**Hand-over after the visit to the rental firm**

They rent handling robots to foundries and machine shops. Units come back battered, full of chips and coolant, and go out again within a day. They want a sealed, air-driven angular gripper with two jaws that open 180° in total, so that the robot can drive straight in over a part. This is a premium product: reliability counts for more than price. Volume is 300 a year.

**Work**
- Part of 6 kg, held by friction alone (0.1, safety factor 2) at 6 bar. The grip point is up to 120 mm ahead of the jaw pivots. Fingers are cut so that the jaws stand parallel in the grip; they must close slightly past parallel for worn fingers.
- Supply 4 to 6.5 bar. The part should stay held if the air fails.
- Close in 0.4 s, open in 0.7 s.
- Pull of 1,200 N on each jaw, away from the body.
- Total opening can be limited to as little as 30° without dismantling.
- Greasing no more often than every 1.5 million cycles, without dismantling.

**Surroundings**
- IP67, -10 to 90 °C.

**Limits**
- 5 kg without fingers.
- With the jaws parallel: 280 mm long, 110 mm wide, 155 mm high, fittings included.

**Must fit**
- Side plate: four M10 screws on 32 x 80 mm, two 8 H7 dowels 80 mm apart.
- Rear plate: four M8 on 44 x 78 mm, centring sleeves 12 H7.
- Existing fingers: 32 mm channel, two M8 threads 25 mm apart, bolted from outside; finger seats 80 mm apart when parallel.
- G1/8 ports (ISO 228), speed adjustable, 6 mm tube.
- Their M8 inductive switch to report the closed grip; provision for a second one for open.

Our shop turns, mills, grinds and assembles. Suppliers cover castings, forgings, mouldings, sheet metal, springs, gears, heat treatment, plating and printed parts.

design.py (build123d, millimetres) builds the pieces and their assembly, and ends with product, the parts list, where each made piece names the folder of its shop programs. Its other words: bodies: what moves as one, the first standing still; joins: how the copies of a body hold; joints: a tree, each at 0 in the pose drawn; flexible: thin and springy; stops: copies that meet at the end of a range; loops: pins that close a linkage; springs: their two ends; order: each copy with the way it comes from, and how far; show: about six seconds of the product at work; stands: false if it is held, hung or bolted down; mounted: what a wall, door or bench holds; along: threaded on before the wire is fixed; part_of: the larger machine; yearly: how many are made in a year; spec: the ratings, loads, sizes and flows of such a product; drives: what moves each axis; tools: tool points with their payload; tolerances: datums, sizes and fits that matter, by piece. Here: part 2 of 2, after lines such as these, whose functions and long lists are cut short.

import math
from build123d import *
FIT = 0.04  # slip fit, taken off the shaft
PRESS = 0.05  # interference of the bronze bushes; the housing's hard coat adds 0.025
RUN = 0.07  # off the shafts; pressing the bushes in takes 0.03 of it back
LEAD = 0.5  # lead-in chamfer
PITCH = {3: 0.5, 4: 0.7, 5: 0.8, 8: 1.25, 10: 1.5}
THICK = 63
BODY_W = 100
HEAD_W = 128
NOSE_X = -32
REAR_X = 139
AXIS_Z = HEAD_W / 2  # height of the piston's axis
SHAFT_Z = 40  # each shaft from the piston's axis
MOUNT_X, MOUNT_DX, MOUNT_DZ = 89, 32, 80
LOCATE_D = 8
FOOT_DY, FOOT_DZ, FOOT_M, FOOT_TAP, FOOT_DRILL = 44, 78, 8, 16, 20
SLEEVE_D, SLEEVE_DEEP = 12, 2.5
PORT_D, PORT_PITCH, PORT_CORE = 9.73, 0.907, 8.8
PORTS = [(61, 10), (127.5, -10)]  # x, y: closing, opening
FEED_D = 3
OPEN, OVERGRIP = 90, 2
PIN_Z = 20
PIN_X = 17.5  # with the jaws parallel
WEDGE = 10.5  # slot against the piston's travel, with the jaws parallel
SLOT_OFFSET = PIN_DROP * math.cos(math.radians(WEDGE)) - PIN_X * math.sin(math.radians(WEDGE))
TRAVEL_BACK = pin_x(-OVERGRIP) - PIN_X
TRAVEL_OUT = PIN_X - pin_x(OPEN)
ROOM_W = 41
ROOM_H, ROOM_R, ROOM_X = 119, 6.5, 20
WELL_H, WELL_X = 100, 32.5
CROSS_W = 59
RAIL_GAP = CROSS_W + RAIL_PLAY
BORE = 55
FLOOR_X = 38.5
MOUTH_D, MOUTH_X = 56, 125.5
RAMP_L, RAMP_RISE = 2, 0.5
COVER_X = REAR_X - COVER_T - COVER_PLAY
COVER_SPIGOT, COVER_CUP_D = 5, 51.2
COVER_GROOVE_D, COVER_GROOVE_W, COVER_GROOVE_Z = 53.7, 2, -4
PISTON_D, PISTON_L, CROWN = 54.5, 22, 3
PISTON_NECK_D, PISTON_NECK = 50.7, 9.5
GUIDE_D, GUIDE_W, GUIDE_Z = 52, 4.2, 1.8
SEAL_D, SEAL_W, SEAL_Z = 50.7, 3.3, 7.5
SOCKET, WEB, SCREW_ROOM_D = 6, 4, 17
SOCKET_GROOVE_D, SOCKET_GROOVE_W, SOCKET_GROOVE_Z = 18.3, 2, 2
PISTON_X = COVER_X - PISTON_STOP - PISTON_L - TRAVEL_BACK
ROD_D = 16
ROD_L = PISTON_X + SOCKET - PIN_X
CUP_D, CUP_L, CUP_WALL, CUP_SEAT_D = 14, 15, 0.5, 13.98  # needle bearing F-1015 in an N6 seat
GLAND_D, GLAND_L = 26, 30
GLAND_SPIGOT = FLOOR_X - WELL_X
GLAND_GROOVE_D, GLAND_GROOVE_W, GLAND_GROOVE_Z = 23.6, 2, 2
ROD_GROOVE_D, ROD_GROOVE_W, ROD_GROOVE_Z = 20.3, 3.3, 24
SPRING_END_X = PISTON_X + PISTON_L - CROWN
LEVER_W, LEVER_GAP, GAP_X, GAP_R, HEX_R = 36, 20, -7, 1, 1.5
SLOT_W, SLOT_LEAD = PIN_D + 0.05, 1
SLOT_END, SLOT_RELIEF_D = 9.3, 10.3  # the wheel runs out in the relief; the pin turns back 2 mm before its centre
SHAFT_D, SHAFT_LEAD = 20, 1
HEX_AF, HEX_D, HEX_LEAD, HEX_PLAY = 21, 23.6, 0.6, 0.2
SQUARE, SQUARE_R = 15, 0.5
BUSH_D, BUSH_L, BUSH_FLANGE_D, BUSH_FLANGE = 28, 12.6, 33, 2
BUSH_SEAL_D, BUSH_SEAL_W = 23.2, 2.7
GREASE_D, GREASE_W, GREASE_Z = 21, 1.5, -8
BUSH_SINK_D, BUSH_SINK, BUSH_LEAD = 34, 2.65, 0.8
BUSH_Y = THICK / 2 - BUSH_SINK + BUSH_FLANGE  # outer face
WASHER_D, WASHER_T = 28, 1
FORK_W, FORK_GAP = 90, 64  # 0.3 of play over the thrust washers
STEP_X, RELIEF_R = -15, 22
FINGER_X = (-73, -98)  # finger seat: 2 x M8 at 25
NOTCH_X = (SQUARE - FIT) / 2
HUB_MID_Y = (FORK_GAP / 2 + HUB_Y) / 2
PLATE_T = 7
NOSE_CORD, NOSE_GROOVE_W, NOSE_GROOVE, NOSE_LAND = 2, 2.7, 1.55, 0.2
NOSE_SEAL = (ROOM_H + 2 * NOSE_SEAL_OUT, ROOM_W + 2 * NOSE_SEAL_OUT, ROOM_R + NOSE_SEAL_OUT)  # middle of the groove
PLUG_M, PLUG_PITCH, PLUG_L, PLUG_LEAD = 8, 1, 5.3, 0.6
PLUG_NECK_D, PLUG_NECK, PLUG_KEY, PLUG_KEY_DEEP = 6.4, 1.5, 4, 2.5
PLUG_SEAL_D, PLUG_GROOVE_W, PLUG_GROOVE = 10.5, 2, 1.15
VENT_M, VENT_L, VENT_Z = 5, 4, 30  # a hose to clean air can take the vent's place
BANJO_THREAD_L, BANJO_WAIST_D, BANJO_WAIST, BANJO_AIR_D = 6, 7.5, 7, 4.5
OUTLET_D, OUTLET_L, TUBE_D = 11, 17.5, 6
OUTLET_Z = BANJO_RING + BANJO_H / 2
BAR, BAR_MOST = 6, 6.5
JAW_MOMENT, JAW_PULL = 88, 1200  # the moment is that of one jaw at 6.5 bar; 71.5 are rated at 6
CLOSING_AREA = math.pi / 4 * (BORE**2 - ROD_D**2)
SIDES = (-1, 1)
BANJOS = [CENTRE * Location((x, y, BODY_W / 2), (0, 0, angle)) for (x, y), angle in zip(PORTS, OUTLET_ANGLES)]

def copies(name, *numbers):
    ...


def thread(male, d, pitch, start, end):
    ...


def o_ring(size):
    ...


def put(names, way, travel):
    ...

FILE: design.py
def flats(degrees, af, z, turn=0):
    """Closely held places on the flats that carry the jaws' moment, on both sides."""
    angles = [math.radians(turn + angle) for angle in degrees]
    return [{"at": [af / 2 * math.cos(a), af / 2 * math.sin(a), side * z], "place": FLAT_PLACE} for a in angles for side in SIDES]


def notch(x, *legs):
    return [{"at": [x, y, side * SQUARE / 2], "place": FLAT_PLACE} for y in legs for side in SIDES]


def fit(size, *at, **more):
    return {"at": list(at), "size": size, **more}


def held(place, *at):
    return {"at": list(at), "place": place}


FLAT_PLACE, GENERAL = 0.013, "ISO 2768-mK"
HEX_FLATS, SQUARE_FLATS = range(-120, 180, 60), range(0, 360, 90)
WEB_FLATS = HEX_FLATS[0], HEX_FLATS[-1]  # in the lever these run through from cheek to cheek
CHEEK_Y = (LEVER_W + LEVER_GAP) / 4
NEEDLE_BEARING = "drawn cup needle roller bearing F-1015, full complement, 10 x 14 x 15"
FLOW_CONTROL = "banjo flow control G1/8, exhaust throttle, push-in for 6 mm tube, 10 bar"
BONDED_SEAL = "bonded seal M10, 10.7 x 16 x 1.5, nitrile, 400 bar"
NOSEWARD, REARWARD, FRONT, BACK, ABOVE = [-1, 0, 0], [1, 0, 0], [0, -1, 0], [0, 1, 0], [0, 0, 1]
SLOT_RUN, SLOT_RISE = math.cos(math.radians(WEDGE)), math.sin(math.radians(WEDGE))
LEVER_OFF = 7  # along the slot, until the pin is at its mouth
OUTLETS = [list((place * Pos(OUTLET_L, 0, OUTLET_Z)).position) for place in BANJOS]

# Supply: compressed air, 4 to 6.5 bar, from the host machine's 5/2 valve through the two flow controls. The gripper has
# no electrics of its own. Inductive M8 switches (24 V) are accessories: one in the bracket reports closed jaws, and one
# in a second bracket on the upper seat, which this unit lacks, open jaws. When the host's stop vents the valve, the
# spring closes the jaws.
# Grease: lithium EP grease with MoS2, NLGI 2, in needle bearings, slots, rails, bushes and on the thrust washers, 15 g in
# all; pneumatic seal grease for NBR in the bore and on every O-ring. The link is greased again through the stop plug's hole
# every 2 million cycles.
# Tightening: piston screw 15 N m, hub screws (12.9, zinc flake) 3.5 N m, cover screws 2 N m; these, the disc screws and the
# stop plug take medium thread lock. The stop screw has a polyamide locking patch (DIN 267-28) along its thread.
product = {
    "name": "Sealed pneumatic angular gripper, size 100",
    "yearly": 300,
    "pieces": {
        "Housing": {"folder": "housing", "material": "aluminium 7075-T6", "finish": "#b3b07c anodised aluminium"},
        "Nose plate": {"folder": "nose_plate", "material": "steel C45", "finish": "nickel"},
        "Stop plug": {"folder": "stop_plug", "material": "free-cutting steel 11SMnPb30", "finish": "nickel", "threads": [thread(True, PLUG_M, PLUG_PITCH, [0, 0, -PLUG_NECK], [0, 0, -PLUG_L])]},
        "Upper jaw": {"folder": "upper_jaw", "material": "aluminium 7075-T6", "finish": "aluminium"},
        "Lower jaw": {"folder": "lower_jaw", "material": "aluminium 7075-T6", "finish": "aluminium"},
        "Hub cap": {"folder": "hub_cap", "material": "aluminium 7075-T6", "finish": "aluminium"},
        "End disc": {"folder": "end_disc", "material": "stainless steel 430", "finish": "stainless steel"},
        "Flatted end disc": {"folder": "flatted_disc", "material": "stainless steel 430", "finish": "stainless steel"},
        "Lobed switch cam": {"folder": "lobed_cam", "material": "stainless steel 430", "finish": "stainless steel"},
        "Shaft": {"folder": "shaft", "material": "stainless steel 420", "finish": "stainless steel"},
        "Lever": {"folder": "lever", "material": "case-hardening steel 16MnCr5", "finish": "steel"},
        "Shaft bush": {"folder": "shaft_bush", "material": "phosphor bronze", "finish": "bronze"},
        "Piston rod": {"folder": "piston_rod", "material": "alloy steel 42CrMo4", "finish": "ground steel"},
        "Piston": {"folder": "piston", "material": "aluminium 6061-T6", "finish": "aluminium"},
        "Rod gland": {"folder": "rod_gland", "material": "phosphor bronze", "finish": "bronze"},
        "Rear cover": {"folder": "rear_cover", "material": "aluminium 6061-T6", "finish": "aluminium"},
        "Closing spring": {"folder": "spring", "material": "spring steel", "finish": "steel"},
        "Switch bracket": {"folder": "switch_bracket", "material": "aluminium 6061-T6", "finish": "#2e3133 anodised aluminium"},
        "Switch cotter": {"folder": "switch_cotter", "material": "brass C360", "finish": "brass"},
        "Nose screw": {"bought": "ISO4762 M4x12", "finish": "stainless steel"},
        "Disc screw": {"bought": "ISO4762 M4x12", "finish": "stainless steel"},
        "Button screw": {"bought": "ISO7380 M4x12", "finish": "stainless steel"},
        "Hub screw": {"bought": "ISO4762 M4x20", "finish": "#55585b zinc steel"},
        "Cover screw": {"bought": "ISO10642 M4x12", "finish": "stainless steel"},
        "Bracket screw": {"bought": "ISO4762 M3x14", "finish": "stainless steel"},
        "Switch clamp screw": {"bought": "ISO4762 M3x8", "finish": "stainless steel"},
        "Piston screw, thread lock": {"bought": "ISO4762 M10x20"},
        "Opening stop screw": {"bought": "ISO10642 M8x45"},
        "Stop buffer": {"bought": "rubber washer 6.4 x 18 x 2, NBR 90 Shore A", "material": "rubber NBR", "finish": "black rubber", "grams": 0.6},
        "Nose dowel": {"bought": "ISO2338 4x10", "finish": "stainless steel"},
        "Drive pin": {"bought": "hardened dowel pin 10 h6 x 40, steel, ISO 8734", "material": "hardened steel, 60 HRC", "finish": "ground steel", "grams": 24.6},
        "Needle cup": {"bought": NEEDLE_BEARING, "material": "hardened steel", "finish": "steel", "grams": 2.7},
        "Needles": {"bought": NEEDLE_BEARING, "material": "hardened steel", "finish": "ground steel", "grams": 4.4},
        "Thrust washer": {"bought": "shim ring 20 x 28 x 1, stainless A2, DIN 988", "material": "stainless steel 304", "finish": "stainless steel", "grams": 2.37},
        "Nose O-ring": {"bought": "O-ring 98 x 2, NBR 70 Shore A", "material": "rubber NBR", "finish": "black rubber", "grams": 1.2},
        "Shaft seal": o_ring("20x2"),
        "Rod seal": o_ring("15.5x2.5"),
        "Piston seal": o_ring("50.5x2.5"),
        "Rod end O-ring": o_ring("15.5x1.5"),
        "Gland O-ring": o_ring("23.5x1.5"),
        "Cover O-ring": o_ring("53x1.5"),
        "Plug O-ring": o_ring("10.5x1.5"),
        "Piston guide ring": {"bought": "slit piston guide ring 55 x 52 x 4, PTFE", "material": "PTFE", "finish": "brown plastic", "grams": 2.2, "flexible": True},
        "Bonded seal ring": {"bought": BONDED_SEAL, "material": "zinc steel", "finish": "zinc steel", "grams": 0.89},
        "Bonded seal lip": {"bought": BONDED_SEAL, "material": "rubber", "finish": "black", "grams": 0.066},
        "Breather vent": {"bought": "low-head breather vent M5 with membrane and sealing face, IP67", "material": "stainless steel", "finish": "stainless steel", "grams": 1.1, "threads": [thread(True, VENT_M, PITCH[VENT_M], [0, 0, 0], [0, 0, -VENT_L])]},
        "Flow control stem": {"bought": FLOW_CONTROL, "material": "brass", "finish": "nickel", "grams": 19, "threads": [thread(True, PORT_D, PORT_PITCH, [0, 0, 0], [0, 0, -BANJO_THREAD_L])]},
        "Flow control body": {"bought": FLOW_CONTROL, "material": "brass", "finish": "nickel", "grams": 21},
        "Flow control ring": {"bought": FLOW_CONTROL, "material": "PA6", "finish": "black plastic", "grams": 0.4},
        "Flow control O-ring": {"bought": FLOW_CONTROL, "material": "rubber NBR", "finish": "black rubber", "grams": 0.08},
        "Flow control release": {"bought": FLOW_CONTROL, "material": "pom", "finish": "#b4bb9c plastic", "grams": 0.3},
    },
    "bodies": {
        "housing": ["Housing-1"],
        "piston": ["Piston-1", "Piston rod-1", "Piston seal-1", "Rod end O-ring-1", "Piston guide ring-1", "Bonded seal ring-1", "Bonded seal lip-1", "Piston screw, thread lock-1",
                   "Opening stop screw-1", *copies("Needle cup", 1, 2)],
        "upper pin": ["Drive pin-1", "Needles-1"],
        "lower pin": ["Drive pin-2", "Needles-2"],
        "upper jaw": ["Upper jaw-1", "Shaft-1", "Lever-1", "End disc-1", "Lobed switch cam-1", *copies("Hub cap", 1, 2), *copies("Hub screw", 1, 2, 3, 4), *copies("Disc screw", 1, 2)],
        "lower jaw": ["Lower jaw-1", "Shaft-2", "Lever-2", "End disc-2", "Flatted end disc-1", *copies("Hub cap", 3, 4), *copies("Hub screw", 5, 6, 7, 8), "Disc screw-3", "Button screw-1"],
    },
    "joins": [
        ["Rod gland-1", "Housing-1", "press"],
        *[[name, "Housing-1", "press"] for name in copies("Shaft bush", 1, 2, 3, 4) + copies("Nose dowel", 1, 2)],
        *[[name, "Piston rod-1", "press"] for name in copies("Needle cup", 1, 2)],
        ["Stop buffer-1", "Nose plate-1", "glue"],
    ],
    # Stop screw, cams, cotter and the flow controls' swivels and needles are settings; they stand as set, without joints
    "joints": [
        {"name": "piston", "type": "slide", "on": "housing", "moves": "piston", "at": [PISTON_X, 0, AXIS_Z], "axis": NOSEWARD, "range": [-TRAVEL_BACK, TRAVEL_OUT]},
        {"name": "upper jaw", "type": "hinge", "on": "housing", "moves": "upper jaw", "at": [0, 0, AXIS_Z + SHAFT_Z], "axis": BACK, "range": [-OVERGRIP, OPEN]},
        {"name": "lower jaw", "type": "hinge", "on": "housing", "moves": "lower jaw", "at": [0, 0, AXIS_Z - SHAFT_Z], "axis": FRONT, "range": [-OVERGRIP, OPEN]},
        {"name": "upper pin", "type": "hinge", "on": "piston", "moves": "upper pin", "at": [PIN_X, 0, AXIS_Z + PIN_Z], "axis": BACK},
        {"name": "lower pin", "type": "hinge", "on": "piston", "moves": "lower pin", "at": [PIN_X, 0, AXIS_Z - PIN_Z], "axis": BACK},
    ],
    "loops": [
        {"type": "slot", "between": ["upper jaw", "upper pin"], "at": [PIN_X, 0, AXIS_Z + PIN_Z], "axis": BACK, "along": [SLOT_RUN, 0, -SLOT_RISE]},
        {"type": "slot", "between": ["lower jaw", "lower pin"], "at": [PIN_X, 0, AXIS_Z - PIN_Z], "axis": BACK, "along": [SLOT_RUN, 0, SLOT_RISE]},
    ],
    # With the plug out, a 5 mm key turns the stop screw out by up to 27 mm, which limits the opening to 10 degrees a jaw.
    "stops": [
        {"joint": "piston", "at": -TRAVEL_BACK, "between": ["Piston-1", "Rear cover-1"]},
        {"joint": "piston", "at": TRAVEL_OUT, "between": ["Opening stop screw-1", "Stop buffer-1"]},
    ],
    "springs": [{"copy": "Closing spring-1", "from": ["housing", [FLOOR_X, 0, AXIS_Z]], "to": ["piston", [SPRING_END_X, 0, AXIS_Z]]}],
    # Closing force of the air alone, and the mean closing speed.
    "drives": [{"joint": "piston", "by": ["Housing-1", "Piston-1"], "rated": round(CLOSING_AREA * BAR / 10), "peak": round(CLOSING_AREA * BAR_MOST / 10), "speed": 143}],
    "tools": [{"on": "Upper jaw-1", "at": [sum(FINGER_X) / 2, 0, AXIS_Z + SHAFT_Z], "payload_kg": 6}],
    "order": [
        {"put": ["Housing-1"]},
        put(copies("Nose dowel", 1, 2), NOSEWARD, 15),
        {"group": "gland", "steps": [{"put": ["Rod gland-1"]}, put(["Gland O-ring-1"], NOSEWARD, 10), put(["Rod seal-1"], REARWARD, 10)]},
        put(["@gland"], REARWARD, 110),
        put(copies("Shaft bush", 2, 4), BACK, 30),  # these two pilot the shafts
        {"group": "crosshead", "steps": [
            {"put": ["Piston rod-1"]},
            *[put([f"Needle cup-{n}", f"Needles-{n}"], FRONT, 20) for n in (1, 2)],
            put(copies("Drive pin", 1, 2), FRONT, 35),
            put(["Opening stop screw-1"], NOSEWARD, 50)]},
        put(["@crosshead"], NOSEWARD, 150),
        # The housing stands nose down, with the crosshead on a post. A bridge on the four rear threads jacks the piston in by
        # 54 mm and holds it while its screw goes in through the bridge; the same bridge lets the spring out at service.
        put(["Closing spring-1"], REARWARD, 160),
        {"group": "piston", "steps": [{"put": ["Piston-1"]}, put(["Piston guide ring-1"], NOSEWARD, 12), put(["Piston seal-1"], REARWARD, 18), put(["Rod end O-ring-1"], NOSEWARD, 8)]},
        put(["@piston"], REARWARD, 85),
        {"group": "piston screw", "steps": [{"put": ["Piston screw, thread lock-1"]}, put(["Bonded seal ring-1", "Bonded seal lip-1"], NOSEWARD, 25)]},
        put(["@piston screw"], REARWARD, 50),
        {"group": "cover", "steps": [{"put": ["Rear cover-1"]}, put(["Cover O-ring-1"], NOSEWARD, 8)]},
        put(["@cover"], REARWARD, 20),
        put(copies("Cover screw", 1, 2, 3, 4), REARWARD, 20),
        # The spring now holds the crosshead between the rails. One hand slides a lever on its pin and holds it, the other puts its shaft in.
        {"put": ["Lever-1"], "path": [[-LEVER_OFF * SLOT_RUN, 0, LEVER_OFF * SLOT_RISE], [-70, 0, 0]]},
        put(["Shaft-1"], FRONT, 80),
        {"put": ["Lever-2"], "path": [[-LEVER_OFF * SLOT_RUN, 0, -LEVER_OFF * SLOT_RISE], [-70, 0, 0]]},
        put(["Shaft-2"], FRONT, 80),
        put(copies("Shaft bush", 1, 3), FRONT, 30),
        put(copies("Shaft seal", 1, 3), FRONT, 20),
        put(copies("Shaft seal", 2, 4), BACK, 20),
        put(copies("Thrust washer", 1, 3), FRONT, 20),
        put(copies("Thrust washer", 2, 4), BACK, 20),
        {"group": "nose", "steps": [{"put": ["Nose plate-1"]}, put(["Nose O-ring-1", "Stop buffer-1"], REARWARD, 10)]},
        put(["@nose"], NOSEWARD, 15),
        put(copies("Nose screw", *range(1, 9)), NOSEWARD, 20),
        put(["Plug O-ring-1", "Breather vent-1"], NOSEWARD, 10),
        put(["Stop plug-1"], NOSEWARD, 12),
        put(["Upper jaw-1", "Lower jaw-1"], NOSEWARD, 45),
        put(copies("Hub cap", 1, 2, 3, 4), REARWARD, 15),
        put(copies("Hub screw", *range(1, 9)), REARWARD, 35),
        put(copies("End disc", 1, 2), FRONT, 10),
        put(["Lobed switch cam-1", "Flatted end disc-1"], BACK, 15),
        put(["Disc screw-1", "Button screw-1"], FRONT, 20),
        put(copies("Disc screw", 2, 3), BACK, 20),
        {"group": "bracket", "steps": [{"put": ["Switch bracket-1"]}, put(["Switch cotter-1"], FRONT, 8), put(["Switch clamp screw-1"], BACK, 15)]},
        put(["@bracket"], BACK, 15),
        put(copies("Bracket screw", 1, 2), BACK, 20),
        put([f"Flow control {part}-{n}" for n in (1, 2) for part in ("stem", "ring", "O-ring", "body", "release")], ABOVE, 15),
    ],
    "show": [
        {"move": {"piston": TRAVEL_OUT}, "seconds": 1.6},
        {"move": {"piston": 0}, "seconds": 1.2},
        {"move": {"piston": TRAVEL_OUT}, "seconds": 1.2},
        {"move": {"piston": -TRAVEL_BACK}, "seconds": 1.4},
        {"move": {"piston": 0}, "seconds": 0.6},
    ],
    "tolerances": {
        "Housing": {"general": GENERAL, "datums": [[MOUNT_X, -THICK / 2, BODY_W / 4], [MOUNT_X + BORE / 4, 0, BORE / 2], [NOSE_X, 0, HEAD_W / 2 - 2]],
                    "features": [fit("H7", MOUNT_X, 0, BORE / 2, ra=0.4),
                                 fit("H8", COVER_X - 2 * RAMP_L, 0, MOUTH_D / 2),
                                 fit("H7", WELL_X + GLAND_SPIGOT / 2, 0, GLAND_D / 2, position=0.02, ra=0.8),
                                 *[held(0.02, ROOM_X, 0, level * RAIL_GAP / 2) for level in SIDES],
                                 *[fit("H7", BUSH_D / 2, side * (ROOM_W / 2 + 3), level * SHAFT_Z, position=0.03) for level in SIDES for side in SIDES],
                                 *[held(0.03, (BUSH_D + BUSH_SINK_D) / 4 + LEAD, side * (THICK / 2 - BUSH_SINK), level * SHAFT_Z) for level in SIDES for side in SIDES],
                                 *[fit("H7", MOUNT_X + LOCATE_D / 2, 5 - THICK / 2, level * MOUNT_DZ / 2, position=0.04) for level in SIDES],
                                 *[fit("H7", REAR_X - SLEEVE_DEEP / 2, side * FOOT_DY / 2, (level * FOOT_DZ + SLEEVE_D) / 2, position=0.04) for level in SIDES for side in SIDES]]},
        "Shaft": {"general": GENERAL, "features": [*flats(HEX_FLATS, HEX_AF - FIT, CHEEK_Y), *flats(SQUARE_FLATS, SQUARE - FIT, HUB_MID_Y),
                                                   *[fit("h6", (SHAFT_D - RUN) / 2, 0, side * (BUSH_Y - BUSH_L / 2), ra=0.4) for side in SIDES]]},
        "Lever": {"general": GENERAL, "features": [*flats(HEX_FLATS[1:-1], HEX_AF, CHEEK_Y, WEDGE), *flats(WEB_FLATS, HEX_AF, CHEEK_Y, WEDGE)[::2],
                                                   *[held(0.015, 2 * SLOT_END, flank * SLOT_W / 2 - SLOT_OFFSET, side * CHEEK_Y) for flank in SIDES for side in SIDES]]},
        "Shaft bush": {"general": GENERAL, "datums": [[BUSH_FLANGE_D / 2 - 1, 0, -BUSH_FLANGE]],
                       "features": [fit("h7", (BUSH_D + PRESS) / 2, 0, -BUSH_L / 2), fit("H7", SHAFT_D / 2, 0, GREASE_Z - 2), fit("H9", BUSH_SEAL_D / 2, 0, -BUSH_SEAL_W / 2), held(0.02, WASHER_D / 2, 0, 0)]},
        "Rod gland": {"general": GENERAL, "features": [fit("h7", (GLAND_D + PRESS) / 2, 0, GLAND_SPIGOT - 1), fit("H7", ROD_D / 2, 0, GLAND_L / 2),
                                                       fit("h9", GLAND_GROOVE_D / 2, 0, GLAND_GROOVE_Z + 1), fit("H9", ROD_GROOVE_D / 2, 0, ROD_GROOVE_Z + 1)]},
        "Piston rod": {"general": GENERAL, "features": [fit("h6", ROD_L / 2, (ROD_D - FIT) / 2, 0, ra=0.2), *[held(0.005, 0, side * CROSS_W / 2, 0) for side in SIDES],
                                                        *[fit("H6", CUP_SEAT_D / 2, side * PIN_Z, 0, position=0.04) for side in SIDES]]},
        "Piston": {"general": GENERAL, "features": [fit("H7", ROD_D / 2, 0, SOCKET - 1), fit("H9", SOCKET_GROOVE_D / 2, 0, SOCKET_GROOVE_Z + 1), fit("h8", GUIDE_D / 2, 0, GUIDE_Z + 1),
                                                    fit("h9", SEAL_D / 2, 0, SEAL_Z + 1), fit("h9", PISTON_NECK_D / 2, 0, PISTON_L - CROWN)]},
        "Rear cover": {"general": GENERAL, "features": [fit("h8", MOUTH_D / 2 - FIT, 0, -1), fit("h9", COVER_GROOVE_D / 2, 0, COVER_GROOVE_Z + 1), fit("H9", COVER_CUP_D / 2, 0, -1)]},
        "Nose plate": {"general": GENERAL, "features": [held(0.05, 0, NOSE_SEAL[1] / 2, NOSE_GROOVE), held(0.05, (PLUG_SEAL_D + PLUG_GROOVE_W) / 2, 0, PLATE_T - PLUG_GROOVE)]},
        "Hub cap": {"general": GENERAL, "features": notch(NOTCH_X / 2, 0)},
        **{name: {"general": GENERAL, "features": notch(-NOTCH_X / 2, -HUB_MID_Y, HUB_MID_Y) + [held(0.03, STEP_X, side * FORK_GAP / 2, 0) for side in SIDES]} for name in ("Upper jaw", "Lower jaw")},
    },
    "stands": False,
    "mounted": ["Housing-1"],
    "part_of": "handling robot",
    "spec": {
        "grams": 4460, "ip": 67, "celsius": [-10, 90],
        "work": [{"drive": "piston", "by": "fluid", "out": "upper jaw", "travel": OPEN + OVERGRIP, "rated": round(CLOSING_AREA * BAR / 10)}],
        "mates": [["Housing-1", "G1/8"], ["Housing-1", "M10"], ["Housing-1", "M8"]],
        "loads": [{"in": "Housing-1", "bar": BAR_MOST},
                  *[{"joint": name, "newton_metres": JAW_MOMENT} for name in ("upper jaw", "lower jaw")],
                  *[{"on": name, "newtons": JAW_PULL, "way": NOSEWARD} for name in ("Upper jaw-1", "Lower jaw-1")]],
        "flows": [{"of": "air", "bar": BAR, "in": OUTLETS[0], "out": [FLOOR_X + 10, 0, AXIS_Z + BORE / 2 - 2], "bore": FEED_D},
                  {"of": "air", "bar": BAR, "in": OUTLETS[1], "out": [PORTS[1][0], 0, AXIS_Z + (PISTON_NECK_D + MOUTH_D) / 4], "bore": FEED_D}],
    },
}
